We make laboratory instruments and sell them from a catalogue to schools, test labs and small shops. Customers ask for a bench density meter for liquids that works through a batch of vials by itself, and empties and dries itself between samples.

1. Show density to 0.0001 g/cm³, with the sample held at any set temperature from 10 to 40 °C.
2. Take at least 48 of our 16 ml vials per load: body 23.5 mm, lip 24.5 mm, bore 22 mm, height 55 mm.
3. Finish a full load overnight, in 14 hours, unattended. The sampling needle is rinsed after every vial. Rinse and waste must last the load.
4. If the needle meets a misplaced vial, whatever carries it must take 30 N upward at the tip without bending.
5. Some customers buy only the meter and fill it by syringe: female Luer ports, 6% taper.
6. The operator must be able to see bubbles in the sample being measured.
7. The whole set stands within 650 mm of width and 950 mm of depth on an instrument bench, under a shelf at 320 mm, and weighs at most 14 kg.
8. Mains 230 V, at most 120 W, IEC C14 inlet, touchable metal earthed. USB, RS-232 and Ethernet.
9. Spilt water or alcohol must not reach drives or mains.
10. No fitter visits: the user changes the needle, and whatever pumping and drying use up, without tools.
11. We expect 150 sets a year. Aim for a works cost of €3,800 and at most €25,000 of tooling in all.

We have sheet metal, machining, coating and electronics assembly in house. Regular suppliers cover casting of all kinds, plastic and rubber moulding, extrusion, printing, forging, springs, glass, foam, gears and cable sets.

# The design

## What the brief fixes

An alcohol changes by about 0.001 g/cm³ per kelvin, so 0.0001 g/cm³ needs the sample within 0.1 K. The needle must reach the bottom of a 55 mm vial and pass over its rim. The hard load is 30 N upward at the needle's tip.

## Main choices

| Choice | Taken | Alternative, and why it loses |
|---|---|---|
| Measurement | Bought 0.8 ml glass U-tube; its period gives density | Weighed 10 ml flask: 0.0001 g/cm³ means filling to 1 µl, automatically |
| Vials | Turning plate, three rings | One ring of 48 at 27 mm pitch: a 443 mm plate. Beside the 234 mm meter that is 677 mm, over 650; behind it, vials would be loaded over the meter |
| Needle | Swinging arm on a lift | Two-axis gantry: a 7 × 7 grid needs two guided strokes of 162 mm over open liquid |
| Units | Meter, sampler, pump unit; the last behind the meter | All in a row with the jar: 234 + 260 + 124 + 120 = 738 mm |
| Tempering | Brass block on a Peltier element | Air alone: a 7 m³/h fan carries at most 2.3 W/K, so a 262 J/K block has a time constant of 110 s or more; contact through metal is quicker |
| Meter housing | Sand castings | Die casting: dies for body and head would use up the tooling aim |

Separate units also let the meter be sold alone.

## Keeping the U-tube quiet and at temperature

About 2 g of glass and liquid swings. It is rooted in a 0.69 kg brass counter mass, part of a 1.1 kg stack on four rubber buffers: a ratio near 1:550. Shoulder screws stop the stack after 0.5 mm sideways or upward, when a syringe is pushed in or the meter is shipped.

The brass stands on two 8 mm ribs of the inner heat sink, with about 1,250 mm² of metal contact. Two springs press the Peltier element: 19.5 N/mm × 5 mm = 97 N each. A phenolic tub separates hot sink and chamber, and drains leaks to the bench.

The PTFE nozzles belong to the sprung stack, so they pass the port plate with 1 mm all round. A slit, a window in the brass and a lamp show the tube.

## Fifty-three vials under one needle

The rings hold 24, 18 and 11 vials on radii of 104, 78.5 and 53 mm. The outer two hold only 42, so the third is needed. The column stands 148 mm from the plate's axis and the arm reaches 128 mm. The swing covers all rings, a rinse cup and a waste cup within 64°.

The lift travels 75 mm. At rest the tip is 10 mm over the rims; 61 mm lower it is 3 mm over a vial's floor.

| Axis | Needs | Has |
|---|---|---|
| Plate | 0.0115 kg m² to 60°/s in 0.1 s: 0.12 N m | 0.26 N m × 5 = 1.3 N m |
| Lift | 30 N at the needle, 16.5 N friction in the column's bush (110 N × 0.15) and 65 N in the rods' bushes (46.5 N × 49 mm / 10.5 mm × 2 × 0.15): 112 N × 2 mm / (2π × 0.37) = at least 0.10 N m, and the drag of the column's wiper on top | 0.14 N m standing, less at 25 mm/s (750 rpm): it may stall before 30 N, to be tested |
| Swing | 110 N on the bush × 0.15 × 3.5 mm = 0.06 N m | 0.14 N m × 3 = 0.42 N m |
| Pump | 0.2 N m allowed, to be tested | 0.42 N m |

The Tr8 × 2 screw rises at 5.2°, below a friction angle of about 8.5°, so the lift holds without a brake.

At the cross head the 5 mm arm sees 30 N × 123 mm / 12.27 mm³ = 301 MPa. Soft 303 steel would yield at about 240 MPa, so the arm is hardened 420. The 7 mm column sees 3,840 / 33.7 = 114 MPa.

The plate's 12 mm spindle runs in two 6001 bearings. The column has two 686 bearings on the carriage and a plain bush in the top plate.

## Drawing, rinsing and drying

A peristaltic pump keeps liquid inside one cheap tube; a syringe pump would add seals that the user cannot change by hand. Eight rollers squeeze two 1.2 mm walls to 2 mm. Knurled nuts release the shoe.

Air dried by silica gel blows the line out into the waste cup. Three fills of 1.8 ml and 5 ml of rinse make 10.4 ml a vial, or 551 ml a load. The jar's float stops the run at about 600 ml. The jar is only 78 mm high, so both cups drain into it by gravity.

## Materials and processes at 150 a year

| Pieces | Material | Process and what it asks |
|---|---|---|
| Meter body, head | A356 | Sand cast, milled; 4 mm general wall, 1° draft |
| Covers, plinth, chassis, cases | 5052, 1.5 and 2 mm | Laser and bend; inner radius equals thickness; corners of sampler cover and lift hood welded and dressed before painting |
| Rack floor and discs | 5052, 3 and 2 mm | Laser cut, anodised |
| Drive and top plates | 6061 | Laser cut, fits milled |
| Carriage, pump block, nozzle keeper | 6061 | Milled |
| Rotor, spindle housing, dryer base | 6061 | Turned |
| Spindle, rack seat, cross head | 303 | Turned |
| Column, arm | 420 | Turned or bright bar, hardened |
| Cups, hub, needle clamp, rollers, dryer cap | Acetal | Turned; the pump shoe is milled |
| Counter mass; cell plate | Brass; phenolic | Milled |
| Port plate, nozzles | PTFE | Milled, turned |
| Heat sinks | 6063 | Sawn extrusion, milled |
| Air chamber | PA12 | Powder printed, no tool |
| Panel, pump window, dryer tube | Acrylic | Laser cut; tube turned |
| Gaskets and insulation | Rubber, foam | Laser cut |

Aluminium sheet serves the mass limit. Plinth, sampler cover and chassis weigh about 1.8 kg; in steel they would weigh 5.2 kg and bring the set to about 15 kg.

## Bought parts and wiring

Glass cell, steppers, belts, bearings, display, 150 W supply, valve, small pumps and vials are bought. The waste jar's stock lid has to be drilled with five holes. Sampler and pump unit each take 24 V, data and earth through one M12 plug with five pins. Plated rings round the boards' screw holes pass the earth on to metal standoffs, which are pressed into chassis, drive plate and pump case. Leads between meter body and chassis lie in loops that let the two part by 150 mm. The leads of the lift's moving carriage hang between two clips.

## Assembly and service

The cell goes into its brass block, the block onto the heat sinks, and this module into the body from above. Head and ports follow; the wired chassis closes the meter from below. The sampler's drive is built on one plate, set on the plinth and covered. The column's wiper is glued on once the hood is screwed down, so that it centres itself. Rack and arm go on last. A knurled nut frees the rack for loading on the bench.

## Check against the brief

The model does not yet have the longer window, the data connectors, the pump unit's drip hood and cover gasket, or an earth for pump block, rack and arm.

| Target | Verdict |
|---|---|
| 0.0001 g/cm³, 10 to 40 °C | To be tested. Recoil may leave about 0.0004 at 1.5 g/cm³; a dense standard should remove it |
| 48 vials | Met: 53 |
| Full load in 14 h | To be tested: 15.8 min a vial available |
| Rinse and waste | Rinse met: 265 ml from a 600 ml bottle. Waste to be tested: 551 ml is close to the 600 ml or so at which the float stops the run |
| 30 N at the tip | Met for bending: 301 MPa in the arm, where hardened 420 yields at over 1,000 MPa. At the top of travel the bush takes 357 N, and the top plate may slip in its 0.25 mm screw play: the grip of its two M4 screws has to be worked out, and the plate pinned if they fall short |
| Luer ports, meter alone | Met: both nozzles are female, (4.3 − 3.85) / 7.5 = 6% taper; supply, cell and display are all in the meter |
| View of bubbles | Missed in part: the window shows 38 mm of a 90 mm tube. Before release, slits, glasses and the window in the brass must be lengthened to show all of it, and the tube lit along its length; what that costs the pickup's light beam, the exciter's seat and the tempering has to be worked out |
| Width, depth, height | Met: 548 × 826 × 285 mm, needle raised. On a 750 mm bench the rinse bottle needs another place |
| 14 kg | Met on the mass budget: 11.5 kg |
| 120 W | To be tested: all branches at their ceilings would draw 120 W before supply losses, so the controller runs the pump unit and the sampler's drives in turn. That leaves 120 − 29 = 91 W, or 107 W from the mains if the supply passes on 85% |
| Inlet and data ports | Inlet met: C14, 250 V 10 A. The chassis has openings for USB, RS-232 and Ethernet; the connectors behind them are not in the model yet and must be added to the power board |
| Earthing | Missed in part: how to earth the anodised pump block and the turning rack and arm has to be worked out. Chassis, supply and body have earth leads, and the link cables take earth to the 24 V sampler and pump unit. Paint and gaskets would cut off head, covers, both hoods, dryer base and the drive plate's pillars, so each has a toothed washer under one screw |
| Spills | Missed in part, at the pump unit; the rest is to be tested. Foam seals hood and spindle housing. The hood's 10.5 mm hole would leave 1.75 mm all round the 7 mm column, with only the bush below it, so a rubber wiper closes it: its own hole is 6.5 mm, and the column stretches it. The corners of hood and sampler cover, which folding leaves open, are welded shut. The hood's two screws are sealed round their heads with silicone once they are tight, as liquid could seep in between the teeth of the washer under one of them. The wiper's drag on the lift has to be tested too. The pump unit is still open to spills: the nine slots in its left wall need a drip hood, and its cover's edges a gasket. In the meter, mains parts lie under the cast body, with a roof over the supply; splashes at the rear openings are to be tested |
| Changes without tools | Met: thumb screw, knurled nuts, screwed dryer cap. Under a 320 mm shelf the arm must first be lowered, as the needle comes out upward by 64 mm |
| Works cost, tooling | Not costed: both sums have to be worked out from suppliers' prices and shop hours before release. Sand casting, folded sheet, printing and stock drives serve them |

design.py (build123d, millimetres) builds the pieces and their assembly, and ends with product, the parts list, where each made piece names the folder of its shop programs. Its other words: bodies: what moves as one, the first standing still; joins: how the copies of a body hold; joints: a tree, each at 0 in the pose drawn; stops: copies that meet at the end of a range; couples: gears, screws, belts and cables; cables: drawn only; order: each copy with the way it comes from, and how far; show: about six seconds of the product at work; in_place: wound, tied or threaded where it sits; carries: the load of its use; yearly: how many are made in a year; spec: the ratings, loads, sizes and flows of such a product; drives: what moves each axis; tools: tool points with their payload; unit: two parts of one bought reducer or screw. Part 1 of 5:

FILE: design.py
"""Bench density meter with a rotary vial sampler and a pump and drying unit."""
import math

from build123d import *


UP = (Align.CENTER, Align.CENTER, Align.MIN)
DOWN = (Align.CENTER, Align.CENTER, Align.MAX)
FLIP = Rot(180, 0, 0)
PITCH = {3: 0.5, 4: 0.7, 5: 0.8, 6: 1, 8: 1.25}
CLEAR = {3: 3.4, 4: 4.5}
SINK = {3: 6.72, 4: 8.96}  # ISO 10642 heads
CLINCH = {3: (4.2, 6.3, 1.5), 4: (5.4, 7.9, 2)}  # shank, body and height of a clinch nut
DRAFT, DRILL_POINT = 1, 118
SKIN, SHEET = 1.5, 2  # covers and chassis; each is bent to a radius of its own thickness
FLOOR_Z = 7  # all three units stand on the same feet
FLOOR_TOP = FLOOR_Z + SHEET
FOOT_D, FOOT_SEAT = 22, 3
POST = 8  # boards stand this far off their plates
PCB = 1.6
VH_PITCH = 3.96  # JST VH, the plugs of supply and Peltier element
PIN_FIT = 0.02  # holes for dowel pins and the spindle's bearings are this much under
BEARING_FIT, BUSH_FIT, BUSH_PLAY = 0.01, 0.08, 0.06  # a plastic bush is sold over its hole, and its bore closes by as much to leave the play (E10)
SHOULDER_THREAD, SHOULDER_NECK = 5, 1
LINE_D, AIR_LINE_D, AIR_BARB = 1.6, 3, 2.5  # PTFE tube 1.6 x 1 for the sample, silicone tube 3 x 2 for the air
HOSE_D, HOSE_FITTING = 6, (4.5, 4, 4.8, 14)  # drain hose 6 x 4; its fitting's thread, hexagon, barb and tail
GROMMETS = {20: (15, 4, 23, 1.5), 12: (8, SHEET, 16, 2), 6: (4, SHEET, 9, 0.8)}  # hole: bore, panel, flange and its thickness; a lead's plug passes its hole
WASTE_HOSE_D, WASTE_FITTING, G_EIGHTH = 11, (7, 5, 9, 22), (9.728, 0.907, 8.8)  # waste hose 11 x 8 and its fitting; G1/8: diameter, pitch and core hole
FOAM_SEAL = 4  # closed-cell foam that seals


def corners(x, y, at=(0, 0)):
    return [(at[0] + i * x, at[1] + j * y) for i in (-1, 1) for j in (-1, 1)]


def polar(r, angle):
    return r * math.cos(math.radians(angle)), r * math.sin(math.radians(angle))


def steps(z, *rounds, edge=0.5):
    """Radius and height along a stepped shaft that starts at z; rounds are (diameter, end). Free edges are chamfered."""
    points = []
    for k, (d, end) in enumerate(rounds):
        r = d / 2
        points += [(r - edge, z), (r, z + edge)] if k == 0 or rounds[k - 1][0] < d - 4 * edge else [(r, z)]
        points += [(r, end - edge), (r - edge, end)] if k == len(rounds) - 1 or rounds[k + 1][0] < d - 4 * edge else [(r, end)]
        z = end
    return points


# ---------------------------------------------------------------- meter
BODY_W, BODY_L, BODY_CORNER, BODY_EDGE = 220, 400, 14, 4
RIM_Z = 3
CROWN_R, CROWN_Y, CROWN_Z = 420, 274, 134  # the top is one arc
WALL = 4
FLOOR_BOSSES = [(x, y) for x in (-100, 100) for y in (24, 170, 372)]
BOSS_D, EARTH_BOSS = 10, (100, 332, 29)
REBATE_WALL = 3.5  # what is left of the wall where the chassis lies
NOTCH_W, NOTCH_Z = 176, 104  # the chassis shows through the rear wall
SCREEN_TILT = 27.5
SCREEN = Pos(0, 80, 79.5) * Rot(SCREEN_TILT, 0, 0)  # the seat behind the window
WINDOW, WINDOW_LAND = (120, 93), 0.5
DISPLAY, DISPLAY_T, DISPLAY_VIEW = (144, 104), 12, (116.5, 89)  # 5.7 inch, 640 x 480
SEAT, SEAT_R = (152, 112), 10.5
GASKET_T, GASKET_SET = 1.5, 1
FRAME_DEPTH = GASKET_SET + DISPLAY_T
FRAME = (176, 96)
FRAME_SCREWS, DISPLAY_SCREWS = corners(82, 34), corners(65, 41)

HEAD_W, HEAD_D, HEAD_CORNER, HEAD_EDGE = 180, 128, 15, 2
HEAD_Y, HEAD_Z, HEAD_H, HEAD_TILT = 264, 126, 63, 18.5
HEAD_GAP, HEAD_ROOF, HEAD_INNER_R = 0.5, 6, 30
HEAD_SIDE, HEAD_SIDE_WALL = 88.5, 6  # the right side is milled flat for the port plate
HEAD_SCREWS = corners(81, 55)
HEAD = Pos(0, HEAD_Y, HEAD_Z)
TOP = Pos(0, 0, HEAD_H) * Rot(HEAD_TILT, 0, 0)
PANEL, PANEL_R, PANEL_T, PANEL_GAP = (169, 124), 10, 1.5, 0.4
SLIT, SLIT_AT = (38, 11), (-4, -14)
GLASS, GLASS_T = (44, 17), 2
CELL_PLATE_T, KERB_H, LEDGE_T = 10, 5, 5  # the cell plate is a tub, and keeps the hot sink from chamber and head
RIM_GASKET_T, RIM_GASKET_SET, KERB_PLAY = 1, 0.8, 1.5
LEDGE_Z = HEAD_Z - CELL_PLATE_T - RIM_GASKET_SET
HATCH, HATCH_R = (150, 112), 12  # the heat sink hangs through it

CELL_DEPTH = 28  # from the panel to the U-tube
CELL = TOP * Pos(0, SLIT_AT[1], -CELL_DEPTH)
CELL_Y, CELL_Z = CELL.position.Y, CELL.position.Z
JACKET_D, JACKET_WALL, JACKET_FROM, ROOT_D, ROOT_X, ROOT_END = 14, 1.2, -43, 20, 53, 68
UTUBE_D, UTUBE_BORE, UTUBE_TIP, UTUBE_HALF, PORT_HALF = 3, 2.2, -37, 3, 6
WELL_D, WELL_DROP, PROBE_D, PROBE_L, PROBE_TIP = 3, 3.9, 2, 45, 1  # the probe ends under the middle of the U-tube
PORT_PLACES = [(-PORT_HALF, 0), (PORT_HALF, 0)]
PORTS = [(CELL * Pos(0, v, 0)).position for v, _ in PORT_PLACES]
WELL = (CELL * Pos(0, 0, -WELL_DROP)).position
PORT_T, PORT_Y, PORT_Z, PORT_H = 11, (-42, 44), 9, (46, 72)  # thickness, ends, underside, front and rear height
PORT_R, PORT_EDGE, TRAY_X, TRAY_T, TRAY_RIM, TRAY_DEEP, TRAY_BLEND = 5, 3, 124, 7, 3.5, 4, 2
PORT_SCREWS, PORT_SCREW_HEAD = [(-33, 31), (35, 31)], 8.4  # ISO 7046
NOZZLE_D, NOZZLE_L = 8, 35
NOZZLE_FLANGE, NOZZLE_FLATS = (11.8, 4.5), 9  # the flats lie in the keeper's slot, so no plug or syringe turns a nozzle
NOZZLE = [*steps(0, NOZZLE_FLANGE, edge=0.3)[:2], *[(d / 2, NOZZLE_FLANGE[1]) for d in (NOZZLE_FLANGE[0], NOZZLE_D)], *steps(0, (NOZZLE_D, NOZZLE_L), edge=0.3)[2:]]
NOZZLE_KEEPER, NOZZLE_SLOT, NOZZLE_SCREWS = (40, 14, 6.5), (24.4, NOZZLE_FLATS + 0.1), [(-15, 0), (15, 0)]
NOZZLE_WAY = NOZZLE_D + 2  # the nozzles belong to the sprung oscillator, and pass the port plate with room all round
CHAMBER_WINDOW, HEAD_WINDOW, HEAD_WINDOW_R = (42, 16), (48, 22), 7  # nozzles and keeper are changed from behind the port plate
NOZZLE_SEAL, SEAL_RECESS = (3, 1.5), (5.9, 1.2)  # an O-ring, gripped by its recess and squeezed 20% on the cell's ground end face
LUER = [(3.85 / 2, NOZZLE_L - 7.5), (4.3 / 2, NOZZLE_L)]  # female Luer, 6% taper, ISO 80369-7

# Counter mass, inner sink, Peltier element and outer sink are one stack of 1.1 kg on four buffers
BUFFER_D, BUFFER_H, BUFFER_STUD, BUFFER_THREAD = 8, 8, 6, 3
BUFFERS = corners(47, 24, (-18, CELL_Y))
MASS_STOPS, STOP_L, STOP_GAP = corners(37, 24, (-18, CELL_Y)), 12, 0.5  # shoulder screws catch the stack in transport, and when a port is pushed
MASS_FROM, MASS_W, MASS_DROP, MASS_TOP = -45, 36, 14, 12  # its underside and its slanted top, from the cell's axis
MASS_BORE, MASS_WINDOW = JACKET_D + 0.5, (SLIT[0], 9)
RIB_Y, RIB_W = 13, 8
MASS_SCREWS, MASS_SCREW_L, MASS_SINK = corners(33, RIB_Y, (-5, 0)), 20, 6.5
PIEZO, PIEZO_X, PIEZO_AT, PIEZO_SCREW_L, WEB = (8, 4.5, 2.5), 47.5, (11.5, -9.5), 30, 4  # a screw clamps the ring with 500 N in a slot, and it rocks the cell's root about the web
PICKUP_X, DIODE = -30.5, (3, 3.8)  # a diode's body and its flange
LAMP_X, LAMP_DROP = 7, 11  # it lights the U-tube from behind, beyond the probe's tip; its leads leave between two fins
BEAM = UTUBE_HALF * math.sin(math.radians(HEAD_TILT)) + UTUBE_D / 2  # the light passes over the rear leg, which shades half of it at rest
PELTIER, PELTIER_T, PELTIER_X, HOT_Z = 40, 4, -22, -12
PELTIER_LEADS, PELTIER_WIRE, CHANNEL_W, CHANNEL_DEEP, CHANNEL_END = 17.5, 1.5, 4, 2, 28  # its leads leave at two corners
PELTIER_COLLAR, COLLAR_PLAY, FOAM_HUG = (50, 60), 3, 0.5
INNER_SINK = dict(xs=(-70, 34), width=60, base=3.5, fin=1, height=6, count=5, pitch=3, rib=6.5)
PEDESTAL, PLATFORM_Z = BUFFER_H - HOT_Z - PELTIER_T, BUFFER_H + INNER_SINK["base"]
BLOWER_NOTCH = (-47, 35)  # its end and its width
THERMISTOR, THERMISTOR_X, THERMISTOR_SEAT = (3, 8), -13, 6.5  # in the rear rib, over the Peltier element
OUTER_SINK = dict(length=80, base=6, fin=1.5, height=29, count=12, pitch=6.25)
SINK_FAN, CUT_OUT = (60, 15, 50), (4, 15, 7)
FAN_PLATE, FAN_POSTS, FAN_POST_H = (88, 76), corners(39.5, 34), 40  # the sink's fan hangs on the cell plate, clear of the stack
CLAMP_Y = 25.5
SPRING_D, SPRING_WIRE, SPRING_COILS, SPRING_L, SPRING_FREE = 8, 1.4, 6, 16.5, 21.5  # 97 N each, on the Peltier element
CHAMBER_X, CHAMBER_Y, CHAMBER_R, CHAMBER_ROOF, CHAMBER_WALL = (-74, 77), (CELL_Y - 40, CELL_Y + 44), 8, 16, 2
CHAMBER_EARS, EAR, EAR_T = [(0, CHAMBER_Y[0] - 5), (0, CHAMBER_Y[1] + 5)], 10, 3
BLOWER, BLOWER_X, BLOWER_Z = (30, 10, 24), -60, 20  # side, depth and hole pitch
LEAD_WAY, LEAD_SLOT, LEAD_NOTCH = (49, 48), (26, 8), (22, 10)  # the leads cross the kerb, and their notch is stopped with silicone
TUB_PLAY, DRAIN_AT = 0.3, (69, 35.5)
FOAM_COLLAR, FOAM_LID, FOAM_PORT, FLOOR_FOAM_END = 25, 6, 12, 14

REAR_Y, REAR_W, REAR_Z = 392, 186, 107
CHASSIS_GAP = 0.8
METER_FEET = corners(86, 148, (0, 198))
SUPPLY, SUPPLY_AT = (159, 97, 30), (-18, 238)
SUPPLY_SCREWS = corners(58.5, 38.5)
SHIELD_X, SHIELD_Y, SHIELD_Z, SHIELD_LEG, SHIELD_FOOT = (-101, 80), (185, 291), 48, 36, 12  # a roof over the supply and its terminals; the leads leave beside its rear leg
SHIELD_SCREWS, DRAIN_WAY = [(x, SHIELD_Y[1] + 7) for x in (-80, 15)], (93, 290)
FAN, FAN_AT, FAN_LEAD = (60, 25, 50), (PELTIER_X, 72), (28, 32)
FAN_HOOD_D, FAN_HOOD_HALF, FAN_HOOD_SCREW = 38, 33, 41
INLET_AT, INLET_CUT, INLET_SCREW = (60, 72), (27.5, 47.5), 20  # IEC 60320 C14
METER_SOCKETS, SOCKET_D = [(52, 28), (76, 28)], 12
EARTH_AT = [(78, 312), (62, 312)]  # the inlet's wire has a screw to itself
TOOTH_T, LUG_T, LOCK_T = 0.5, 0.8, 0.9  # each lug lies between a toothed washer on bare metal and a spring washer
SMALL_TOOTH = (6, 0.4)  # the toothed washer of an M3 screw; on the lift hood the screws' heads are then sealed with silicone

# boards: size, screw holes, and the place of each plug
POWER_BOARD = dict(size=(124, 84), holes=corners(57, 34), pegs=[(13.5, 32.86), (38.5, 32.86), (-19.72, 33.05), (-8.28, 33.05)], plugs=dict(supply=(38, -35), peltier=(20, -35), fans=(2, -35), sink=(-7.5, -35), processor=(-30, -35), sampler=(55, 17), pump=(55, -8)))
POWER_AT = (-29, 347)
DATA_PORTS = dict(usb=(-40, 15.5, 9, 3.8), ethernet=(-14, 17.5, 15, 7), serial=(26, 31.5, 13.5, 6.3))  # x on the board; cut-out and its height over the board
PROCESSOR_BOARD = dict(size=(110, 64), holes=corners(50, 27), plugs=dict(power=(-22, -25), cell=(22, -25), display=(0, 25)))
CELL_BOARD = dict(size=(40, 84), holes=corners(15, 37), plugs=dict(cell=(0, -28), chamber=(0, -19), processor=(0, 29)))
CELL_BOARD_AT = (48, -11)
SAMPLER_BOARD = dict(size=(130, 64), holes=corners(60, 27), plugs=dict(plate=(-40, -26), lift=(-40, 26), swing=(40, 26), index=(40, -26), top=(-20, 26), home=(22, 26), link=(0, -26)))
SAMPLER_BOARD_AT = (-12, 76)
PUMP_BOARD = dict(size=(80, 56), holes=corners(35, 23), plugs=dict(link=(16, 22), motor=(18, -22), air=(-20, -22), valve=(-4, -22), rinse=(-20, -10), level=(-20, 5)))
PUMP_BOARD_AT = (0, 20)

# ---------------------------------------------------------------- sampler; its origin is the plate's axis on the bench
SAMPLER_TURN = 2
SAMPLER = Pos(-286, 499, 0) * Rot(0, 0, SAMPLER_TURN)
COVER_W, COVER_Y, COVER_Z, DECK_Z = 260, (-155, 200), 18, 89
PLINTH_W, PLINTH_LIP_Z = 208, 38
KEY_HOLE, SPINDLE_WAY = 5, 10  # the plate's belt is tightened from below
COVER_SCREWS, COVER_SCREW_Z = (-110, 155), 31
SAMPLER_FEET = [(24, -131), *corners(86, 126, (0, 32))]
PLUG_AT, PLUG_HOLE = (0, -127), 10
SAMPLER_SOCKET = (100, 56)

RACK_D, RACK_Z, RACK_FLOOR_T, RACK_T, RACK_RISE = 238, 94, 3, 2, 20
VIAL_Z = RACK_Z + RACK_FLOOR_T
VIAL_D, VIAL_BORE, VIAL_LIP, VIAL_H = 23.5, 22, 24.5, 55
RACK_HOLE = VIAL_D + 0.5
RINGS = [(104, 24, 11.5), (78.5, 18, 14), (53, 11, 32)]  # radius, places, angle of the first
VIALS = [polar(r, first + 360 * k / n) for r, n, first in RINGS for k in range(n)]
HUB_Z, HUB_D, HUB_SPIGOT, HUB_SKIRT = 91, 76, 52, 46
HUB_SEAT, HUB_SHOULDER, HUB_TOP = 102, 122, 136
GRIP_D, GRIP_NECK, GRIP_T, GRIP_BORE = 38, 26, 5, 7  # the rack is lifted by its middle
SEAT_Z, SEAT_D, PILOT, CONE = 96, 32, (18, 3), (13, 8)  # the rack's steel seat stays on the spindle; its pilot is too short to wedge
DRIVE_PIN, DRIVE_PIN_AT, SEAT_SCREW_L = (3, 10), (0, 12.5), 10
HUB_SCREWS = [polar(32, 120 * k + 60) for k in range(3)]
RACK_SPACERS = [polar(90, 60 * k + 4) for k in range(6)]  # between the two outer rings
RACK_SCREWS = [*HUB_SCREWS, *RACK_SPACERS]
RACK_FEET, RACK_FOOT = [polar(92, 60 * k + 34) for k in range(6)], (12, 3.5)  # it is loaded on the bench
HUB = steps(0, (HUB_SPIGOT - 0.2, VIAL_Z + RACK_T - HUB_Z), (HUB_D, VIAL_Z + RACK_RISE - HUB_Z), (HUB_SPIGOT - 0.2, HUB_SHOULDER - HUB_Z), (GRIP_D, HUB_TOP - HUB_Z))
PILLAR_H, PLATE_T = 22, 4
PLATE_Z = FLOOR_TOP + PILLAR_H
PLATE_TOP = PLATE_Z + PLATE_T
PLATE_X, PLATE_Y = (-100, 74), (-42, 196)
PLATE_WAYS = [(58, 0), (-47, 124)]  # for the leads of what hangs under the plate
PILLARS = [(x, y) for x in (-90, 66) for y in (-34, 184)]
BIG_BEARING, SMALL_BEARING = (12, 17.1, 28, 8), (6, 8.2, 13, 5)  # 6001 and 686: bore, inner ring, outside, width
BEARING_PILOT = 1.5
SPINDLE_BEARINGS = (PLATE_TOP - BEARING_PILOT, 84)
HOUSING_D, HOUSING_FLANGE, HOUSING_TOP, HOUSING_LIP = 36, (58, 4), 95, 21
HOUSING_SEAT = SPINDLE_BEARINGS[1] + BIG_BEARING[3] + 0.2 - PLATE_TOP  # the lower bearing takes the weight; the bearings are C3, and the housing goes on warm
HOUSING = steps(0, HOUSING_FLANGE, (HOUSING_D, HOUSING_TOP - PLATE_TOP))
HOUSING_R = (BIG_BEARING[2] - PIN_FIT) / 2
HOUSING_BORE = [(HOUSING_R + 0.5, 0), (HOUSING_R, 0.5), (HOUSING_R, HOUSING_SEAT), (HOUSING_LIP / 2, HOUSING_SEAT), (HOUSING_LIP / 2, HOUSING_TOP - PLATE_TOP)]
HOUSING_SCREWS = [polar(23.5, 45 + 90 * k) for k in range(4)]
SPINDLE_Z, SPINDLE_FOOT, SPINDLE_NECK, SPINDLE_TOP, FLAT = 11, (8, 16), 10, 148, 0.5
NECK_TOP = HUB_SEAT + PILOT[1] + CONE[1] - 1
END_GAP, END_THREAD = 0.5, 8  # spindle and column end inside their pulleys, so that a screw in the end clamps pulley and flag
END_WASHERS = {3: (3.2, 9, 0.8), 4: (4.3, 12, 1)}  # ISO 7093
SPINDLE_SEAT = BIG_BEARING[0] + BEARING_FIT
SPINDLE_ROUNDS = [SPINDLE_FOOT, (SPINDLE_SEAT, SPINDLE_BEARINGS[0] + BIG_BEARING[3] - SPINDLE_Z), (15, SPINDLE_BEARINGS[1] - SPINDLE_Z), (SPINDLE_SEAT, SEAT_Z - SPINDLE_Z), (SPINDLE_NECK - 0.03, NECK_TOP - SPINDLE_Z), (6, SPINDLE_TOP - SPINDLE_Z)]
SPINDLE = steps(END_GAP, *SPINDLE_ROUNDS, edge=0.3)
INDEX_R, FLAG_R, FLAG_T = 30, 15, 1
FORK, FORK_GAP, FORK_SCREW = (18, 6, 9), (7, 3), 13.5

MOTOR_SIDE, MOTOR_PITCH, MOTOR_PILOT, MOTOR_SHAFT = 42.3, 31, 22, (5, 24)  # NEMA 17
PLATE_MOTOR_L, FLAT_MOTOR_L, PUMP_MOTOR_L = 34, 20, 40
MOTOR_SCREWS = corners(MOTOR_PITCH / 2, MOTOR_PITCH / 2)
BELT_PITCH, BELT_W = 2, 6
BELT_SLACK, BELT_TAKE_UP = 4, 1  # a motor slides in until its belt passes the flange, and out to tighten it
MOTOR_TEETH, PLATE_TEETH, SWING_TEETH = 20, 100, 60
PLATE_BELT, SWING_BELT = 280, 158
PULLEY_L, PULLEY_FACE, PULLEY_SCREW = 16, 7, 12


def belt_run(teeth, length):
    """Pitch radii, centre distance, and the angle of the straight runs."""
    r1, r2 = (n * BELT_PITCH / (2 * math.pi) for n in (MOTOR_TEETH, teeth))
    c = length / 2
    for _ in range(40):
        a = math.asin((r1 - r2) / c)
        c = (length - r1 * (math.pi + 2 * a) - r2 * (math.pi - 2 * a)) / (2 * math.cos(a))
    return r1, r2, c, a


PLATE_MOTOR_X = -belt_run(PLATE_TEETH, PLATE_BELT)[2]
SWING_MOTOR_X = belt_run(SWING_TEETH, SWING_BELT)[2]

COLUMN_Y, ARM_REACH, SWING_POSE = 148, 128, 22.5
LIFT_DOWN, LIFT_UP, LEAD = 61, 14, 2
SWING_RANGE, SWING_HOME = (-9, 55), -7
SWING_RINSE, SWING_WASTE, WASTE_DIP = 37, 51, 22
STOP_PIN, STOP_PIN_R, STOP_PIN_SEAT, LOBE = (3, 12), 11, 6, 60  # the flag's two lobes meet a pin in the carriage
STOP_PIN_HALF = math.degrees(math.asin(STOP_PIN[0] / 2 / STOP_PIN_R))
STOP_PIN_ANGLE = 90 - SWING_HOME + LOBE + SWING_RANGE[1] + STOP_PIN_HALF
STOP_PIN_AT = polar(STOP_PIN_R, STOP_PIN_ANGLE)
RODS, ROD_D, LEAD_AT = [(-75, 0), (-19, 30)], 8, (-47, 15)  # from the column
ROD_PILOT, STOP_CORD, BUSH = 1.5, 2, (10, 7.5, 15)
CARRIAGE_T, CARRIAGE_WEB, CARRIAGE_STEP = 16, 3, 11
CARRIAGE_LOW = PLATE_TOP + STOP_CORD + 1
CARRIAGE_Z = CARRIAGE_LOW + LIFT_DOWN
CARRIAGE_OUTLINE = [(-85, -11), (12, -11), (12, -21), (58, -21), (58, 21), (CARRIAGE_STEP, 21), (CARRIAGE_STEP, 40), (-66, 40), (-66, 14), (-85, 14)]
P_CLIP, P_CLIP_T, P_CLIP_SCREW = (4, 10), 1.2, 10  # bore and width; the carriage's leads hang in a loop between two clips
P_CLIP_AXIS, P_CLIP_GRIP = P_CLIP[0] / 2 + P_CLIP_T, 2 * P_CLIP_T + 0.2
CARRIAGE_CLIP, LEAD_POST, LEAD_POST_H, LOOP_WINDOW = (25.5, 8.5), (67, 20), 40, ((-6, 54), (0, 41))
NUT, NUT_SINK = (22, 3.5, 10.2, 15), 5  # flange, its thickness, barrel, length
NUT_SCREWS = [polar(8, a) for a in (0, 180)]
KEEPERS = [polar(9.5, a) for a in (90, 180)]
SWING_FORK_R, PIN_AT, PIN_SEAT, LIFT_FORK_Y = 10, (RODS[0][0], 14, CARRIAGE_T - 3), 7, 22
FORK_SPACER = 3  # the pin cuts the beam 1 mm before the upper stop
TOP_PLATE_Z = CARRIAGE_Z + CARRIAGE_T + LIFT_UP + 1 + STOP_CORD
TOP_PLATE_T, TOP_PLATE_X, TOP_PLATE_Y = 5, (-85, 12), (-11, 41)
TOP_SINK = (8.5, 2.4)  # the plate floats on its screws, which are tightened with the carriage at the top
HOOD_X, HOOD_Y, HOOD_SCREWS = (-92, 66), (-25.5, 46.5), [(-58, 0), (-22, 10)]
HOOD_TOP, HOOD_LIP, HOOD_BITE = TOP_PLATE_Z + TOP_PLATE_T + SKIN, 2.5, 1.3
COLLAR_D = 44  # foam rings under the hood and round the housing keep spills out of the drive
COLUMN_WIPER = (20, 1)  # it closes the hood's hole; drawn as the column stretches it
COLUMN_D, COLUMN_TOP, COLUMN_BUSH = 7, 217, (9, 7.5, 14)
COLUMN_Z = CARRIAGE_Z + CARRIAGE_WEB - MOTOR_SHAFT[1]
COLUMN = steps(END_GAP, (SMALL_BEARING[0], CARRIAGE_Z + CARRIAGE_T - COLUMN_Z), (COLUMN_D, COLUMN_TOP - COLUMN_Z), edge=0.3)
CROSS_D, CROSS_Z, CROSS_H, CROSS_PIN_Z = 10, 205, 24, 211
ARM_D, ARM_Z = 5, 221
ARM_SEAT, ARM_FLAT, ARM_SCREW_L = 8, 6, 6  # the seat's floor sets the reach, and the screw on the flat sets the needle plumb
CLAMP_D, CLAMP_L, CLAMP_NEEDLE, CLAMP_SEAT = 10, 22.5, 15, 10
CLAMP_PIN = 5  # a spring pin clocks the clamp on the arm
ARM_FROM = CROSS_D / 2 - ARM_SEAT
ARM_L = ARM_REACH - CLAMP_NEEDLE + CLAMP_SEAT - ARM_FROM
CLIP_D, CLIP_L, CLIP_AT, CLIP_EYE = 13, 6, 36, 4.5
NEEDLE_D, NEEDLE_BORE, NEEDLE_Z, NEEDLE_L = 2.5, 1.7, 162, 101  # the sample tube runs through it to the tip
NEEDLE_COLLAR, COLLAR_SEAT = (4, 2), 2.5  # it lies on the floor of a counterbore in the clamp, and sets the tip's height
SLEEVE_D, SLEEVE_GRIP, SLEEVE_BEND, SLEEVE_ANGLE, SLEEVE_TURN = 3.3, 4, 6, 150, 45  # a soft sleeve leads the tube over the needle's top
KNOB, KNOB_SHANK = (9, 4), 8  # the shank bears on the needle, and the head stands clear of the clamp
CUP_D, CUP_H, CUP_FLAT, CUP_BOWL = 28, 61, 13, (22, 6)  # fresh liquid rises in one well and spills into the other, which drains
CUP_WELL, CUP_SPILL, CUP_OFFSET, CUP_FEED, CUP_DRAIN, CUP_SCREWS = 8, 6, 4.5, 7, 38, [(0, -9), (0, 9)]
WASTE_D, WASTE_H, WASTE_BORE, WASTE_THROAT = 26, 67, 18, (6, 40)  # the cell is blown out under a cap, into a funnel that drains at its throat
WASTE_OUTLET, WASTE_FLAT, WASTE_SCREWS, WASTE_CAP = 32, (10, 42), [(-5, -6), (-5, 6)], (4, 1.5, 5)  # the outlet lies a hose's bend over the jar's lid; the cap's hole, wall and skirt
CUP_PLACE, WASTE_PLACE = (Pos(dx, COLUMN_Y, DECK_Z) * Pos(*polar(ARM_REACH, SWING_POSE + swing - 90)) for swing, dx in ((SWING_RINSE, CUP_OFFSET), (SWING_WASTE, 0)))

# ---------------------------------------------------------------- pump and drying unit
UNIT = Pos(-68, 515, 0)
UNIT_W, UNIT_D, UNIT_H = 124, 140, 100
UNIT_LIP, UNIT_SCREW_X, UNIT_SCREW_Z = (90, 27), 30, 19
UNIT_FEET = corners(46, 52)
PUMP_AT, VALVE_AT, UNIT_SOCKET, AIR_WAY = (-28, 66), (22, 56), (50, 30), (50, 76)  # on the right wall
VALVE_SCREWS, VALVE_LEAD, RINSE_WAYS = [(0, -7), (0, 7)], (41, 88), [(56, 74), (56, 58)]
AIR_PUMP_AT, RINSE_PUMP_AT, AIR_PUMP, AIR_PUMP_SCREWS = (29.5, -32), (-29.5, -32), (56, 28, 30), [(-20, 0), (20, 0)]
ROLLERS, ROLLER_R, ROLLER_D, ROLLER_L, ROLLER_PIN = 8, 14, 8, 7.6, 3
TUBE_D, TUBE_BORE, TUBE_LEG, TUBE_Z = 4, 1.6, 24, 12
TUBE_R = ROLLER_R + ROLLER_D / 2
BLOCK_W, BLOCK_Y, BLOCK_BACK, BLOCK_T, BLOCK_WALL, BLOCK_SEAT = 64, (-36, 24), 4.5, 25.5, 10, 2
SHOE_H, SHOE_T, SHOE_SCREW = 26, 14, 27
TRACK_R, TRACK_ARC, TRACK_EDGE = TUBE_R + TUBE_D / 2, 120, 1.5  # beyond its arc the track opens along the tangents, out to the block's walls
STUD_L, STUD_SEAT = 45, 9  # two knurled nuts hold the shoe on its seat, and are undone to rest or change the tube
WINDOW_SCREWS = [(-SHOE_SCREW, -20), (SHOE_SCREW, -20)]
ROTOR_Z, ROTOR_D, ROTOR_CHEEK, ROTOR_GAP, ROTOR_CORE, ROTOR_HUB, ROTOR_L = 5.5, 34, 2.5, 8, 18, 14, 18.5
ROTOR_SCREW_Z = 15.5
ROTOR = steps(0, (ROTOR_D, 2 * ROTOR_CHEEK + ROTOR_GAP), (ROTOR_HUB, ROTOR_L), edge=0.3)
DRYER_AT, DRYER_D, DRYER_WALL, DRYER_TUBE_L = (-22, -30), 75, 3, 74
DRYER_BASE_T, DRYER_SPIGOT, DRYER_PORT, DRYER_SCREWS = 14, 10, (20, 0), [(0, -24), (0, 24)]
DRYER_BORE, DRYER_PLAY = DRYER_D - 2 * DRYER_WALL, 0.7
SEAL, SEAL_GROOVE, FITTING_THREAD = (65, 2.5), 3.4, 6
CAP_SEAT, LOCK_NUT = (69.4, 12), (13, 4)  # the cap's greased ring is squeezed 12%; a nut locks the riser in the base
DRYER_BASE = steps(0, (DRYER_D, DRYER_BASE_T), (DRYER_BORE - DRYER_PLAY, DRYER_BASE_T + DRYER_SPIGOT))
CAP_H, CAP_RIMS, CAP_WAIST = 19, (3, 17), 67
CAP = steps(-DRYER_SPIGOT, (DRYER_BORE - DRYER_PLAY, 0), (DRYER_D, CAP_H))
RISER_D, RISER_BORE, RISER_THREAD, CAP_THREAD, RISER_HOLE = 8, 4, 9, 17, 58
RISER_L = RISER_THREAD + DRYER_TUBE_L - 2 * DRYER_SPIGOT + CAP_THREAD
BOTTLE_AT, BOTTLE_D, BOTTLE_H, BOTTLE_NECK = (-80, 780), 92, 104, 64
JAR_AT, JAR_D, JAR_H, JAR_NECK = (-58, 662), 120, 78, 110  # it is low, so that both cups drain into it; its float rises at 600 ml
JAR_WAYS = dict(waste=((-28, -24), WASTE_HOSE_D), spill=((0, -38), HOSE_D), pump=((32, -20), LINE_D), vent=((-20, 30), 10), float=((24, 16), 8))
NECK_H, LID_T, HOSE_DIP = 12, 3, 8
FLOAT, FLOAT_STEM, FLOAT_NUT = (18, 14), (8, 31, 12), (12, 4)  # the stem's length below and above the lid's underside


# ================================================================ features that many pieces share
def bore(d, depth):
    Cylinder(d / 2, depth, align=DOWN, mode=Mode.SUBTRACT)


def tapped(d, depth):
    """A blind thread, drilled three pitches deeper."""
    bore(d, depth)
    bore(d - PITCH[d], depth + 3 * PITCH[d])


def countersunk(d, depth):
    bore(CLEAR[d], depth)
    Cone(CLEAR[d] / 2, SINK[d] / 2, (SINK[d] - CLEAR[d]) / 2, align=DOWN, mode=Mode.SUBTRACT)


def holes(d, places):
    with Locations(*places):
        Circle(d / 2, mode=Mode.SUBTRACT)


def between(xs, ys, radius=0):
    """A rectangle from its edges."""
    with BuildSketch(mode=Mode.PRIVATE) as shape:
        with Locations((sum(xs) / 2, sum(ys) / 2)):
            RectangleRounded(xs[1] - xs[0], ys[1] - ys[0], radius) if radius else Rectangle(xs[1] - xs[0], ys[1] - ys[0])
    return shape.sketch


def drafted(xs, ys, radius, z0, z1, way=1):
    """A block with round corners that narrows upward by the draft, or widens if way is -1."""
    lean = way * (z1 - z0) * math.tan(math.radians(DRAFT))
    top = between((xs[0] + lean, xs[1] - lean), (ys[0] + lean, ys[1] - lean), radius - lean)
    return Solid.make_loft([(Pos(0, 0, z0) * between(xs, ys, radius)).wire(), (Pos(0, 0, z1) * top).wire()], ruled=True)


def span(size, middle=0):
    return middle - size / 2, middle + size / 2


def half_section(outside, inside=()):
    """The face that is revolved about z, from the outer and the inner line, both rising."""
    inside = list(inside) or [(0, outside[0][1]), (0, outside[-1][1])]
    return Face(Wire.make_polygon([(r, 0, z) for r, z in [*outside, *inside[::-1]]]))


def through(d, outside):
    return [(d / 2, outside[0][1]), (d / 2, outside[-1][1])]


def folded(points, t):
    """The section of a bent sheet, from the corners of its middle line: a face for each flat and each bend."""
    line = Wire.make_polygon(points, close=False)
    line = line.fillet_2d(1.5 * t, [v for v in line.vertices() if min(math.dist((v.X, v.Y), p) for p in (points[0], points[-1])) > 1e-6])
    for edge in line.edges():
        left, right = ([edge @ u + (edge % u).cross(Vector(0, 0, side * t / 2)) for u in (0, 0.5, 1)] for side in (1, -1))
        sides = [Edge.make_line(p[0], p[2]) if edge.geom_type == GeomType.LINE else Edge.make_three_point_arc(*p) for p in (left, right)]
        yield Face(Wire([sides[0], Edge.make_line(left[2], right[2]), sides[1], Edge.make_line(right[0], left[0])]))


def fold(points, t, plane, start, end):
    """A bent sheet with that section on the plane, from start to end along the plane's normal."""
    parts = [Solid.extrude(plane.offset(start) * band, plane.z_dir * (end - start)) for band in folded(points, t)]
    return parts[0].fuse(*parts[1:]).clean()


ACROSS_Y = Plane((0, 0, 0), (1, 0, 0), (0, -1, 0))  # x and z; its normal points to the front


def open_box(xs, ys, z0, z1):
    """A cover folded from one sheet; its corners are welded shut, and dressed as round as the bends."""
    for inset, low, mode in ((0, z0, Mode.ADD), (SKIN, z0 - 1, Mode.SUBTRACT)):
        plan = Pos(0, 0, low) * between((xs[0] + inset, xs[1] - inset), (ys[0] + inset, ys[1] - inset))
        block = Solid.extrude(plan.face(), (0, 0, z1 - inset - low))
        tiers = block.edges().group_by(Axis.Z)
        add(block.fillet(2 * SKIN - inset, [*tiers[1], *tiers[2]]), mode=mode)


def belt_slots(at, inward):
    """The middle and the length of the slots for a motor's pilot and screws; inward is the way to the large pulley along x."""
    return (at[0] + inward * (BELT_SLACK - BELT_TAKE_UP) / 2, at[1]), BELT_SLACK + BELT_TAKE_UP


def motor_mount(at, slide=0):
    """The pilot and screw holes of a stepper in the sketch at hand; slots if it tightens a belt."""
    for d, places in ((MOTOR_PILOT + 0.2, [at]), (CLEAR[3], corners(MOTOR_PITCH / 2, MOTOR_PITCH / 2, at))):
        with Locations(*places):
            SlotCenterToCenter(slide, d, mode=Mode.SUBTRACT) if slide else Circle(d / 2, mode=Mode.SUBTRACT)


def moved(places, by):
    return [(x + by[0], y + by[1]) for x, y in places]


# ================================================================ meter
def crowned(inset, edge, bottom):
    """The body's skin, or the room that lies inset behind it, from that height up."""
    inset_low = inset + (bottom - RIM_Z) * math.tan(math.radians(DRAFT))
    block = drafted(span(BODY_W - 2 * inset_low), (inset_low, BODY_L - inset_low), BODY_CORNER - inset_low, bottom, CROWN_Z + 5)
    roof = Solid.make_cylinder(CROWN_R - inset, 2 * BODY_W, Plane((-BODY_W, CROWN_Y, CROWN_Z - CROWN_R), (0, 0, -1), (1, 0, 0)))
    skin = (block & roof).solid()
    return skin.fillet(edge, skin.faces().sort_by(Axis.Z)[-1].edges())


BOSSES = [*[(x, y, FLOOR_TOP) for x, y in FLOOR_BOSSES], EARTH_BOSS]


def body_room(stock=0):
    """The hollow of the body as cast, with the notch in its rear wall; stock is left on all that is milled."""
    recess = (HEAD_W + 2 * HEAD_GAP, HEAD_D + 2 * HEAD_GAP, HEAD_CORNER + HEAD_GAP)
    with BuildPart() as room:
        add(crowned(WALL, BODY_EDGE - 1, RIM_Z - 5))
        add(drafted(span(recess[0] + 2 * WALL), span(recess[1] + 2 * WALL, HEAD_Y), recess[2] + WALL, LEDGE_Z - LEDGE_T, CROWN_Z, -1), mode=Mode.SUBTRACT)
        for x, y, z in BOSSES:
            xs = sorted((x - math.copysign(BOSS_D / 2, x), x + math.copysign(BOSS_D * 1.5, x)))
            add(drafted(xs, span(BOSS_D, y), BOSS_D / 2 - 0.5, z - stock, CROWN_Z, -1), mode=Mode.SUBTRACT)
        pad = [SCREEN * Pos(0, 0, z) * between(span(SEAT[0] + 2 * grow), span(SEAT[1] + 2 * grow), SEAT_R) for z, grow in ((-1.5, 1), (8, 10))]
        loft(pad, ruled=True, mode=Mode.SUBTRACT)
        for x, v in FRAME_SCREWS:
            foot = SCREEN * Pos(x, v, 5) * between(span(BOSS_D + 1.5), (-BOSS_D / 2, BOSS_D / 2 + (FRAME_DEPTH + 5) * 0.6), 4)
            tip = SCREEN * Pos(x, v, -FRAME_DEPTH) * between(span(BOSS_D), span(BOSS_D), 4)
            loft([tip, foot], ruled=True, mode=Mode.SUBTRACT)
            if stock:
                loft([tip, SCREEN * Pos(x, v, -FRAME_DEPTH - stock) * between(span(BOSS_D - 0.2), (-BOSS_D / 2, BOSS_D / 2 - 0.6 * stock), 4)], ruled=True, mode=Mode.SUBTRACT)
        with BuildSketch(ACROSS_Y.offset(2 * WALL - BODY_L)) as notch:
            Trapezoid(NOTCH_W + 4, NOTCH_Z, 90 - DRAFT, align=(Align.CENTER, Align.MIN))
            fillet(notch.vertices().group_by(Axis.Y)[-1], 6)
        extrude(amount=-3 * WALL)
    return room.part


def make_meter_body():
    with BuildPart() as body:
        add(crowned(0, BODY_EDGE, RIM_Z))
        add(body_room(), mode=Mode.SUBTRACT)
        with BuildSketch(Plane.XY.offset(LEDGE_Z)):
            with Locations((0, HEAD_Y)):
                RectangleRounded(HEAD_W + 2 * HEAD_GAP, HEAD_D + 2 * HEAD_GAP, HEAD_CORNER + HEAD_GAP)
        extrude(amount=CROWN_Z - LEDGE_Z + 1, mode=Mode.SUBTRACT)
        with BuildSketch(Plane.XY.offset(LEDGE_Z)):
            with Locations((0, HEAD_Y)):
                RectangleRounded(*HATCH, HATCH_R)
                with Locations(*HEAD_SCREWS):
                    Circle(CLEAR[4] / 2)
        extrude(amount=-LEDGE_T, mode=Mode.SUBTRACT)
        extrude(between(span(BODY_W - 2 * REBATE_WALL), (REBATE_WALL, BODY_L - REBATE_WALL), BODY_CORNER - REBATE_WALL), amount=FLOOR_TOP, mode=Mode.SUBTRACT)
        with BuildSketch(Plane(SCREEN)):
            RectangleRounded(*SEAT, SEAT_R)
        extrude(amount=-FRAME_DEPTH, mode=Mode.SUBTRACT)
        bevel = [SCREEN * Pos(0, 0, z) * between(span(WINDOW[0] + 2 * grow), span(WINDOW[1] + 2 * grow), 2 + grow) for z, grow in ((-1, 0), (WINDOW_LAND, 0), (WINDOW_LAND + 7, 7))]
        loft(bevel, ruled=True, mode=Mode.SUBTRACT)
        with Locations(*[SCREEN * Pos(x, v, -FRAME_DEPTH) * FLIP for x, v in FRAME_SCREWS]):
            tapped(3, 8)
        with Locations(*[Pos(*boss) * FLIP for boss in BOSSES]):
            tapped(4, 10)
    return body.part


def under(place, solid):
    """What of a solid lies below the plane of that place."""
    return solid.split(Plane(place), Keep.BOTTOM)


def head_skin(stock=0):
    """The head's outside as cast; stock is left under the rim."""
    lean = stock * math.tan(math.radians(DRAFT))
    with BuildPart() as head:
        add(under(TOP, drafted(span(HEAD_W + 2 * lean), span(HEAD_D + 2 * lean), HEAD_CORNER + lean, -stock, 2 * HEAD_H)))
        fillet(head.faces().sort_by(Axis.Z)[-1].edges(), HEAD_EDGE)
    return head.part


HEAD_INSIDE = (WALL - HEAD_W / 2, HEAD_SIDE - HEAD_SIDE_WALL), span(HEAD_D - 2 * WALL), HEAD_INNER_R


def head_inside(inset):
    """Edges and corner radius of the head's hollow at its rim, less the inset."""
    xs, ys, radius = HEAD_INSIDE
    return (xs[0] + inset, xs[1] - inset), (ys[0] + inset, ys[1] - inset), radius - inset


def head_room():
    room = under(TOP * Pos(0, 0, -HEAD_ROOF), drafted(*HEAD_INSIDE, -3, 2 * HEAD_H))
    return room.fillet(3, room.faces().sort_by(Axis.Z)[-1].edges())


def on_side(y, z, x=HEAD_SIDE):
    return Pos(x, y, z) * Rot(0, 90, 0)


def on_cell(x):
    """Across the cell's axis: x along the row of ports, y toward the panel."""
    return CELL * Location(Plane.YZ.offset(x))


def make_head():
    with BuildPart() as head:
        add(head_skin())
        add(head_room(), mode=Mode.SUBTRACT)
        split(bisect_by=Plane.YZ.offset(HEAD_SIDE), keep=Keep.BOTTOM)
        with BuildSketch(Plane(TOP)):
            RectangleRounded(PANEL[0] + PANEL_GAP, PANEL[1] + PANEL_GAP, PANEL_R + PANEL_GAP / 2)
        extrude(amount=-PANEL_T, mode=Mode.SUBTRACT)
        for size, radius, depth in (((GLASS[0] + 2, GLASS[1] + 2), 2.5, PANEL_T + GLASS_T), (SLIT, 2.5, HEAD_ROOF)):
            with BuildSketch(Plane(TOP * Pos(*SLIT_AT))):
                RectangleRounded(*size, radius)
            extrude(amount=-depth, mode=Mode.SUBTRACT)
        with BuildSketch(Plane(on_cell(HEAD_SIDE))):
            RectangleRounded(*HEAD_WINDOW, HEAD_WINDOW_R)
        extrude(amount=-HEAD_SIDE_WALL - 2, mode=Mode.SUBTRACT)
        with Locations(*[on_side(y, z) for y, z in PORT_SCREWS]):
            bore(4, HEAD_SIDE_WALL + 4)
        with Locations(*[Pos(x, y, 0) * FLIP for x, y in HEAD_SCREWS]):
            tapped(4, 11)
    return head.part


def make_blue_panel():
    with BuildPart() as panel:
        with BuildSketch():
            RectangleRounded(PANEL[0] - PANEL_GAP, PANEL[1] - PANEL_GAP, PANEL_R - PANEL_GAP / 2)
            with Locations(SLIT_AT):
                RectangleRounded(*SLIT, 1, mode=Mode.SUBTRACT)
        extrude(amount=PANEL_T)
    return panel.part


PAN = (PORT_T + 0.3, TRAY_X - HEAD_SIDE - TRAY_RIM), (PORT_Y[0] + TRAY_RIM, PORT_Y[1] - TRAY_RIM), 6.5  # it reaches under the ports
PORT_OUTLINE = [(PORT_Y[0], PORT_Z), (PORT_Y[1], PORT_Z), (PORT_Y[1], PORT_H[1]), (PORT_Y[0], PORT_H[0])]


def make_port_plate():
    """Its origin lies on the head's side, at the height of the head's rim."""
    with BuildPart() as plate:
        with BuildSketch(Plane.YZ):
            Polygon(*PORT_OUTLINE, align=None)
        extrude(amount=PORT_T)
        fillet(plate.edges().group_by(Axis.X)[-1].sort_by(Axis.Z)[-1], PORT_EDGE)
        with BuildSketch(Plane.YZ) as side:
            Polygon(*PORT_OUTLINE, align=None)
            fillet(side.vertices().sort_by(Axis.Y)[2:], PORT_R)
        extrude(amount=PORT_T, mode=Mode.INTERSECT)
        with BuildSketch(Plane.XY.offset(PORT_Z)) as tray:
            add(between((0, TRAY_X - HEAD_SIDE), PORT_Y))
            fillet(tray.vertices().group_by(Axis.X)[-1], PORT_R)
        extrude(amount=TRAY_T)
        fillet(plate.edges().filter_by(Axis.Y).sort_by_distance((PORT_T, 0, PORT_Z + TRAY_T))[0], TRAY_BLEND)
        with BuildPart(mode=Mode.SUBTRACT) as pan:
            extrude(Pos(0, 0, PORT_Z + TRAY_T - TRAY_DEEP) * between(*PAN), amount=TRAY_DEEP + 2 * TRAY_BLEND)
            fillet(pan.edges().group_by(Axis.Z)[0], TRAY_BLEND)
        with Locations(*[on_side(p.Y, p.Z, PORT_T) for p in PORTS]):
            bore(NOZZLE_WAY, PORT_T)
        with Locations(*[on_side(y, z, PORT_T) for y, z in PORT_SCREWS]):
            countersunk(4, PORT_T)
    return plate.part


def make_nozzle():
    recess, depth = SEAL_RECESS
    with BuildPart() as nozzle:
        revolve(half_section(NOZZLE, [(recess / 2, 0), (recess / 2, depth), (UTUBE_BORE / 2, depth), (UTUBE_BORE / 2, LUER[0][1]), *LUER]), Axis.Z)
        Box(2 * NOZZLE_FLANGE[0], NOZZLE_FLATS, NOZZLE_L, align=UP, mode=Mode.INTERSECT)
    return nozzle.part


def make_nozzle_keeper():
    """It seats on the counter mass, so the seals' squeeze is set by the depth of its slot."""
    length, width, thickness = NOZZLE_KEEPER
    with BuildPart() as keeper:
        with BuildSketch():
            RectangleRounded(length, width, 2)
            holes(NOZZLE_D + 0.1, PORT_PLACES)
        extrude(amount=thickness)
        with BuildSketch():
            RectangleRounded(*NOZZLE_SLOT, 2.2)
        extrude(amount=NOZZLE_FLANGE[1], mode=Mode.SUBTRACT)
        with Locations(*[(x, y, thickness) for x, y in NOZZLE_SCREWS]):
            countersunk(3, thickness)
    return keeper.part

CLAMP_SCREWS = [(PELTIER_X, CELL_Y + side * CLAMP_Y) for side in (-1, 1)]
SINK_FAN_SCREWS = corners(SINK_FAN[2] / 2, SINK_FAN[2] / 2)
TUB = (CHAMBER_X[0] - TUB_PLAY, CHAMBER_X[1] + TUB_PLAY), (CHAMBER_Y[0] - TUB_PLAY, CHAMBER_Y[1] + TUB_PLAY), CHAMBER_R + TUB_PLAY
STACK_WAY = span(PELTIER_COLLAR[0] + 2 * COLLAR_PLAY, PELTIER_X), span(PELTIER_COLLAR[1] + 2 * COLLAR_PLAY, CELL_Y), 4.2
CHANNELS = [((STACK_WAY[0][1] - CHANNEL_W, CHANNEL_END), span(CHANNEL_W, CELL_Y + side * PELTIER_LEADS), CHANNEL_W / 2 - 0.1) for side in (-1, 1)]
TUB_THREADS = [*BUFFERS, *MASS_STOPS]
UNDER_THREADS = [*moved(FAN_POSTS, (PELTIER_X, CELL_Y)), *moved(CELL_BOARD["holes"], CELL_BOARD_AT)]
PLATE_THREAD = 6.8


def make_cell_plate():
    """Its screw threads are blind, and the floor foam closes the stack's way: what leaks or condenses leaves by the drain."""
    with BuildPart() as plate:
        with BuildSketch(Plane.XY.offset(-CELL_PLATE_T)):
            RectangleRounded(HEAD_W, HEAD_D, HEAD_CORNER)
            holes(CLEAR[4], HEAD_SCREWS)
        extrude(amount=CELL_PLATE_T - RIM_GASKET_SET)
        extrude(Pos(0, 0, KERB_H) * between(*head_inside(KERB_PLAY)), amount=-KERB_H - RIM_GASKET_SET)
        extrude(between(*TUB), amount=KERB_H, mode=Mode.SUBTRACT)
        with BuildSketch(Plane.XY.offset(KERB_H)):
            add(between(*STACK_WAY))
            with Locations(LEAD_WAY):
                RectangleRounded(*LEAD_SLOT, 3.2)
        extrude(amount=-KERB_H - CELL_PLATE_T, mode=Mode.SUBTRACT)
        for channel in CHANNELS:
            extrude(Pos(0, 0, -CELL_PLATE_T) * between(*channel), amount=CHANNEL_DEEP, mode=Mode.SUBTRACT)
        with Locations(*TUB_THREADS, *[(x, y, KERB_H) for x, y in CHAMBER_EARS], *[Pos(x, y, -CELL_PLATE_T) * FLIP for x, y in UNDER_THREADS]):
            tapped(3, PLATE_THREAD)
        with Locations(Pos(*DRAIN_AT, -CELL_PLATE_T) * FLIP):
            bore(5, HOSE_FITTING[0] + 2)
            bore(5 - PITCH[5], CELL_PLATE_T)
    return plate.part


def make_rim_gasket():
    with BuildPart() as gasket:
        with BuildSketch():
            RectangleRounded(HEAD_W, HEAD_D, HEAD_CORNER)
            add(between(*head_inside(0)), mode=Mode.SUBTRACT)
            holes(CLEAR[4], HEAD_SCREWS)
        extrude(amount=RIM_GASKET_T)
    return gasket.part


def finned(width, size):
    """The section of a heat sink: the base on y = 0, fins upward."""
    with BuildSketch(mode=Mode.PRIVATE) as section:
        Rectangle(width, size["base"], align=(Align.CENTER, Align.MIN))
        with GridLocations(size["pitch"], 1, size["count"], 1):
            Rectangle(size["fin"], size["base"] + size["height"], align=(Align.CENTER, Align.MIN))
    return section.sketch


RIB_TOP = INNER_SINK["base"] + INNER_SINK["rib"]
THERMISTOR_AT = (THERMISTOR_X, RIB_Y + RIB_W / 2, RIB_TOP - INNER_SINK["rib"] / 2)
SINK_HOLES = {d: moved(places, (0, -CELL_Y)) for d, places in ((CLEAR[3], BUFFERS), (4 + 2 * STOP_GAP, MASS_STOPS), (4.2, CLAMP_SCREWS))}
RIB_THREAD = MASS_SCREW_L - MASS_DROP + 1


def make_inner_sink():
    """Its ribs carry the counter mass, and the chamber's air passes the fins between them; z = 0 lies on the buffers."""
    xs = INNER_SINK["xs"]
    with BuildPart() as sink:
        with BuildSketch(Plane.YZ.offset(xs[0])):
            add(finned(INNER_SINK["width"], INNER_SINK))
            with Locations((-RIB_Y, 0), (RIB_Y, 0)):
                Rectangle(RIB_W, RIB_TOP, align=(Align.CENTER, Align.MIN))
        extrude(amount=xs[1] - xs[0])
        with Locations((PELTIER_X, 0)):
            Box(PELTIER, PELTIER, PEDESTAL, align=DOWN)
        extrude(between((xs[0] - 10, BLOWER_NOTCH[0]), span(BLOWER_NOTCH[1]), 3.2), amount=RIB_TOP, mode=Mode.SUBTRACT)
        for d, places in SINK_HOLES.items():
            with Locations(*[(x, y, INNER_SINK["base"]) for x, y in places]):
                bore(d, INNER_SINK["base"])
        with Locations(*[(x, y, RIB_TOP) for x, y in MASS_SCREWS]):
            tapped(3, RIB_THREAD)
        with Locations(Pos(*THERMISTOR_AT) * Rot(-90, 0, 0)):
            bore(THERMISTOR[0] + 0.1, THERMISTOR_SEAT)
    return sink.part


FINS_W = (OUTER_SINK["count"] - 1) * OUTER_SINK["pitch"] + OUTER_SINK["fin"]
SINK_THREADS = [(0, -CLAMP_Y), (0, CLAMP_Y)]


def make_outer_sink():
    """It hangs on the sprung clamp screws."""
    with BuildPart() as sink:
        with BuildSketch(Plane.XZ):
            add(finned(FINS_W, OUTER_SINK))
        extrude(amount=OUTER_SINK["length"] / 2, both=True)
        with Locations(*[(x, y, OUTER_SINK["base"]) for x, y in SINK_THREADS]):
            bore(3, OUTER_SINK["base"])
    return sink.part


def make_fan_plate():
    with BuildPart() as plate:
        with BuildSketch():
            RectangleRounded(*FAN_PLATE, 4)
            holes(SINK_FAN[0] - 3, [(0, 0)])
            holes(CLEAR[3], FAN_POSTS)
            holes(CLINCH[3][0], SINK_FAN_SCREWS)
        extrude(amount=SKIN)
    return plate.part


COLLAR_WAYS = [on_side(side * PELTIER_LEADS, PELTIER_T / 2, PELTIER_COLLAR[0] / 2) for side in (-1, 1)]


def make_peltier_collar():
    """Bonded to floor foam and outer sink, it keeps the room's air from element and pedestal; the leads fill their holes, and are sealed with silicone."""
    with BuildPart() as collar:
        with BuildSketch():
            RectangleRounded(*PELTIER_COLLAR, 2)
            Rectangle(PELTIER - FOAM_HUG, PELTIER - FOAM_HUG, mode=Mode.SUBTRACT)
            holes(4 - FOAM_HUG, SINK_THREADS)
        extrude(amount=-HOT_Z)
        with Locations(*COLLAR_WAYS):
            bore(PELTIER_WIRE, PELTIER_COLLAR[0] / 2)
    return collar.part


def make_spring():
    with BuildPart() as spring:
        with BuildSketch():
            Circle(SPRING_D / 2)
            Circle(SPRING_D / 2 - SPRING_WIRE, mode=Mode.SUBTRACT)
        extrude(amount=SPRING_L)
    return spring.part


SLANT = Rot(HEAD_TILT, 0, 0)
MASS_KEEPER = [tuple((SLANT * Pos(0, u, w)).position)[1:] for u, w in NOZZLE_SCREWS]
PIEZO_GRIP = ROOT_END - PIEZO_X
PIEZO_THREAD, KEEPER_THREAD = PIEZO_SCREW_L - PIEZO_GRIP + 1.5, 7
PICKUP = [Pos(PICKUP_X, side * MASS_W / 2, BEAM) * Rot(-90 * side, 0, 0) for side in (-1, 1)]  # emitter and detector face each other
LAMP = SLANT * Pos(LAMP_X, 0, -LAMP_DROP) * FLIP


def make_counter_mass():
    """Also the thermostat's block; x is the cell's axis. Heat-conducting paste beds the jacket, but for window, lamp and beam.
    After the exciter has been clamped, the root is glued flush with the end face and cured at 40 C, so that the brass only ever presses on the glass."""
    with BuildPart() as mass:
        with BuildSketch(Plane.YZ.offset(MASS_FROM)):
            add(between(span(MASS_W), (-MASS_DROP, MASS_W)))
            Circle(MASS_BORE / 2, mode=Mode.SUBTRACT)
        extrude(amount=ROOT_END - MASS_FROM)
        split(bisect_by=Plane(SLANT * Pos(0, 0, MASS_TOP)), keep=Keep.BOTTOM)
        with Locations(on_side(0, 0, ROOT_END)):
            bore(ROOT_D + 0.1, ROOT_END - ROOT_X)
        with Locations(SLANT * Pos(PIEZO_X + PIEZO[2] / 2, 0, MASS_TOP - WEB)):
            Box(PIEZO[2], 2 * MASS_W, MASS_W, align=DOWN, mode=Mode.SUBTRACT)
        with Locations(on_side(*PIEZO_AT, ROOT_END)):
            bore(CLEAR[4], PIEZO_GRIP)
            tapped(4, PIEZO_GRIP + PIEZO_THREAD)
        with Locations(*[on_side(y, z, ROOT_END) for y, z in MASS_KEEPER]):
            tapped(3, KEEPER_THREAD)
        with BuildSketch(Plane(SLANT * Pos(SLIT_AT[0], 0, MASS_TOP))):
            RectangleRounded(*MASS_WINDOW, 3.2)
        extrude(amount=-MASS_TOP, mode=Mode.SUBTRACT)
        with Locations(*[Pos(x, y, 0) for x, y in MASS_SCREWS]):
            bore(CLEAR[3], MASS_DROP)
            Cylinder(MASS_SINK / 2, MASS_W, align=UP, mode=Mode.SUBTRACT)
        with Locations(*PICKUP):
            bore(DIODE[0] + 0.1, MASS_W / 2)
        with Locations(LAMP * Pos(0, 0, LAMP_DROP)):
            bore(DIODE[1] + 0.1, 2 * LAMP_DROP)
    return mass.part


BLOWER_SCREWS = [(CELL_Y + side * BLOWER[2] / 2, BLOWER_Z + side * BLOWER[2] / 2) for side in (-1, 1)]


def make_air_chamber():
    w = CHAMBER_WALL
    with BuildPart() as chamber:
        for inset, mode in ((0, Mode.ADD), (w, Mode.SUBTRACT)):
            plan = between((CHAMBER_X[0] + inset, CHAMBER_X[1] - inset), (CHAMBER_Y[0] + inset, CHAMBER_Y[1] - inset), CHAMBER_R - inset)
            add(under(CELL * Pos(0, 0, CHAMBER_ROOF - inset), Solid.extrude(plan.face(), (0, 0, 2 * HEAD_H))), mode=mode)
        with BuildSketch(Plane.XY.offset(KERB_H)):
            with Locations(*CHAMBER_EARS):
                Rectangle(EAR, EAR)
            holes(CLEAR[3], CHAMBER_EARS)
        extrude(amount=EAR_T)
        with BuildSketch(Plane(CELL * Pos(SLIT_AT[0], 0, CHAMBER_ROOF))):
            RectangleRounded(*SLIT, 2)
        extrude(amount=-w, mode=Mode.SUBTRACT)
        with Locations(*[Pos(CHAMBER_X[0], y, z) * Rot(0, -90, 0) for y, z in BLOWER_SCREWS]):
            Cylinder(4.5, BLOWER_X - CHAMBER_X[0], align=DOWN)
            bore(6.2, BLOWER_X - CHAMBER_X[0] - 5)
            bore(3.2, BLOWER_X - CHAMBER_X[0])
        with BuildSketch(Plane(on_cell(CHAMBER_X[1]))):
            RectangleRounded(*CHAMBER_WINDOW, 3)
        extrude(amount=-w, mode=Mode.SUBTRACT)
        with Locations((LEAD_WAY[0], CHAMBER_Y[1])):
            Box(LEAD_NOTCH[0], 2 * w, LEAD_NOTCH[1], align=UP, mode=Mode.SUBTRACT)
    return chamber.part


def make_floor_foam():
    """It covers the floor over the hot sink and hugs the pedestal; under the cell's root the tub is a sump."""
    w = CHAMBER_WALL
    with BuildPart() as foam:
        with BuildSketch():
            add(between((CHAMBER_X[0] + w, FLOOR_FOAM_END), (CHAMBER_Y[0] + w, CHAMBER_Y[1] - w), CHAMBER_R - w))
            with Locations((PELTIER_X, CELL_Y)):
                Rectangle(PELTIER - FOAM_HUG, PELTIER - FOAM_HUG, mode=Mode.SUBTRACT)
            holes(4 - FOAM_HUG, [*CLAMP_SCREWS, *MASS_STOPS[:2]])
            holes(BUFFER_D + 1, BUFFERS[:2])
        extrude(amount=FOAM_SEAL)
    return foam.part
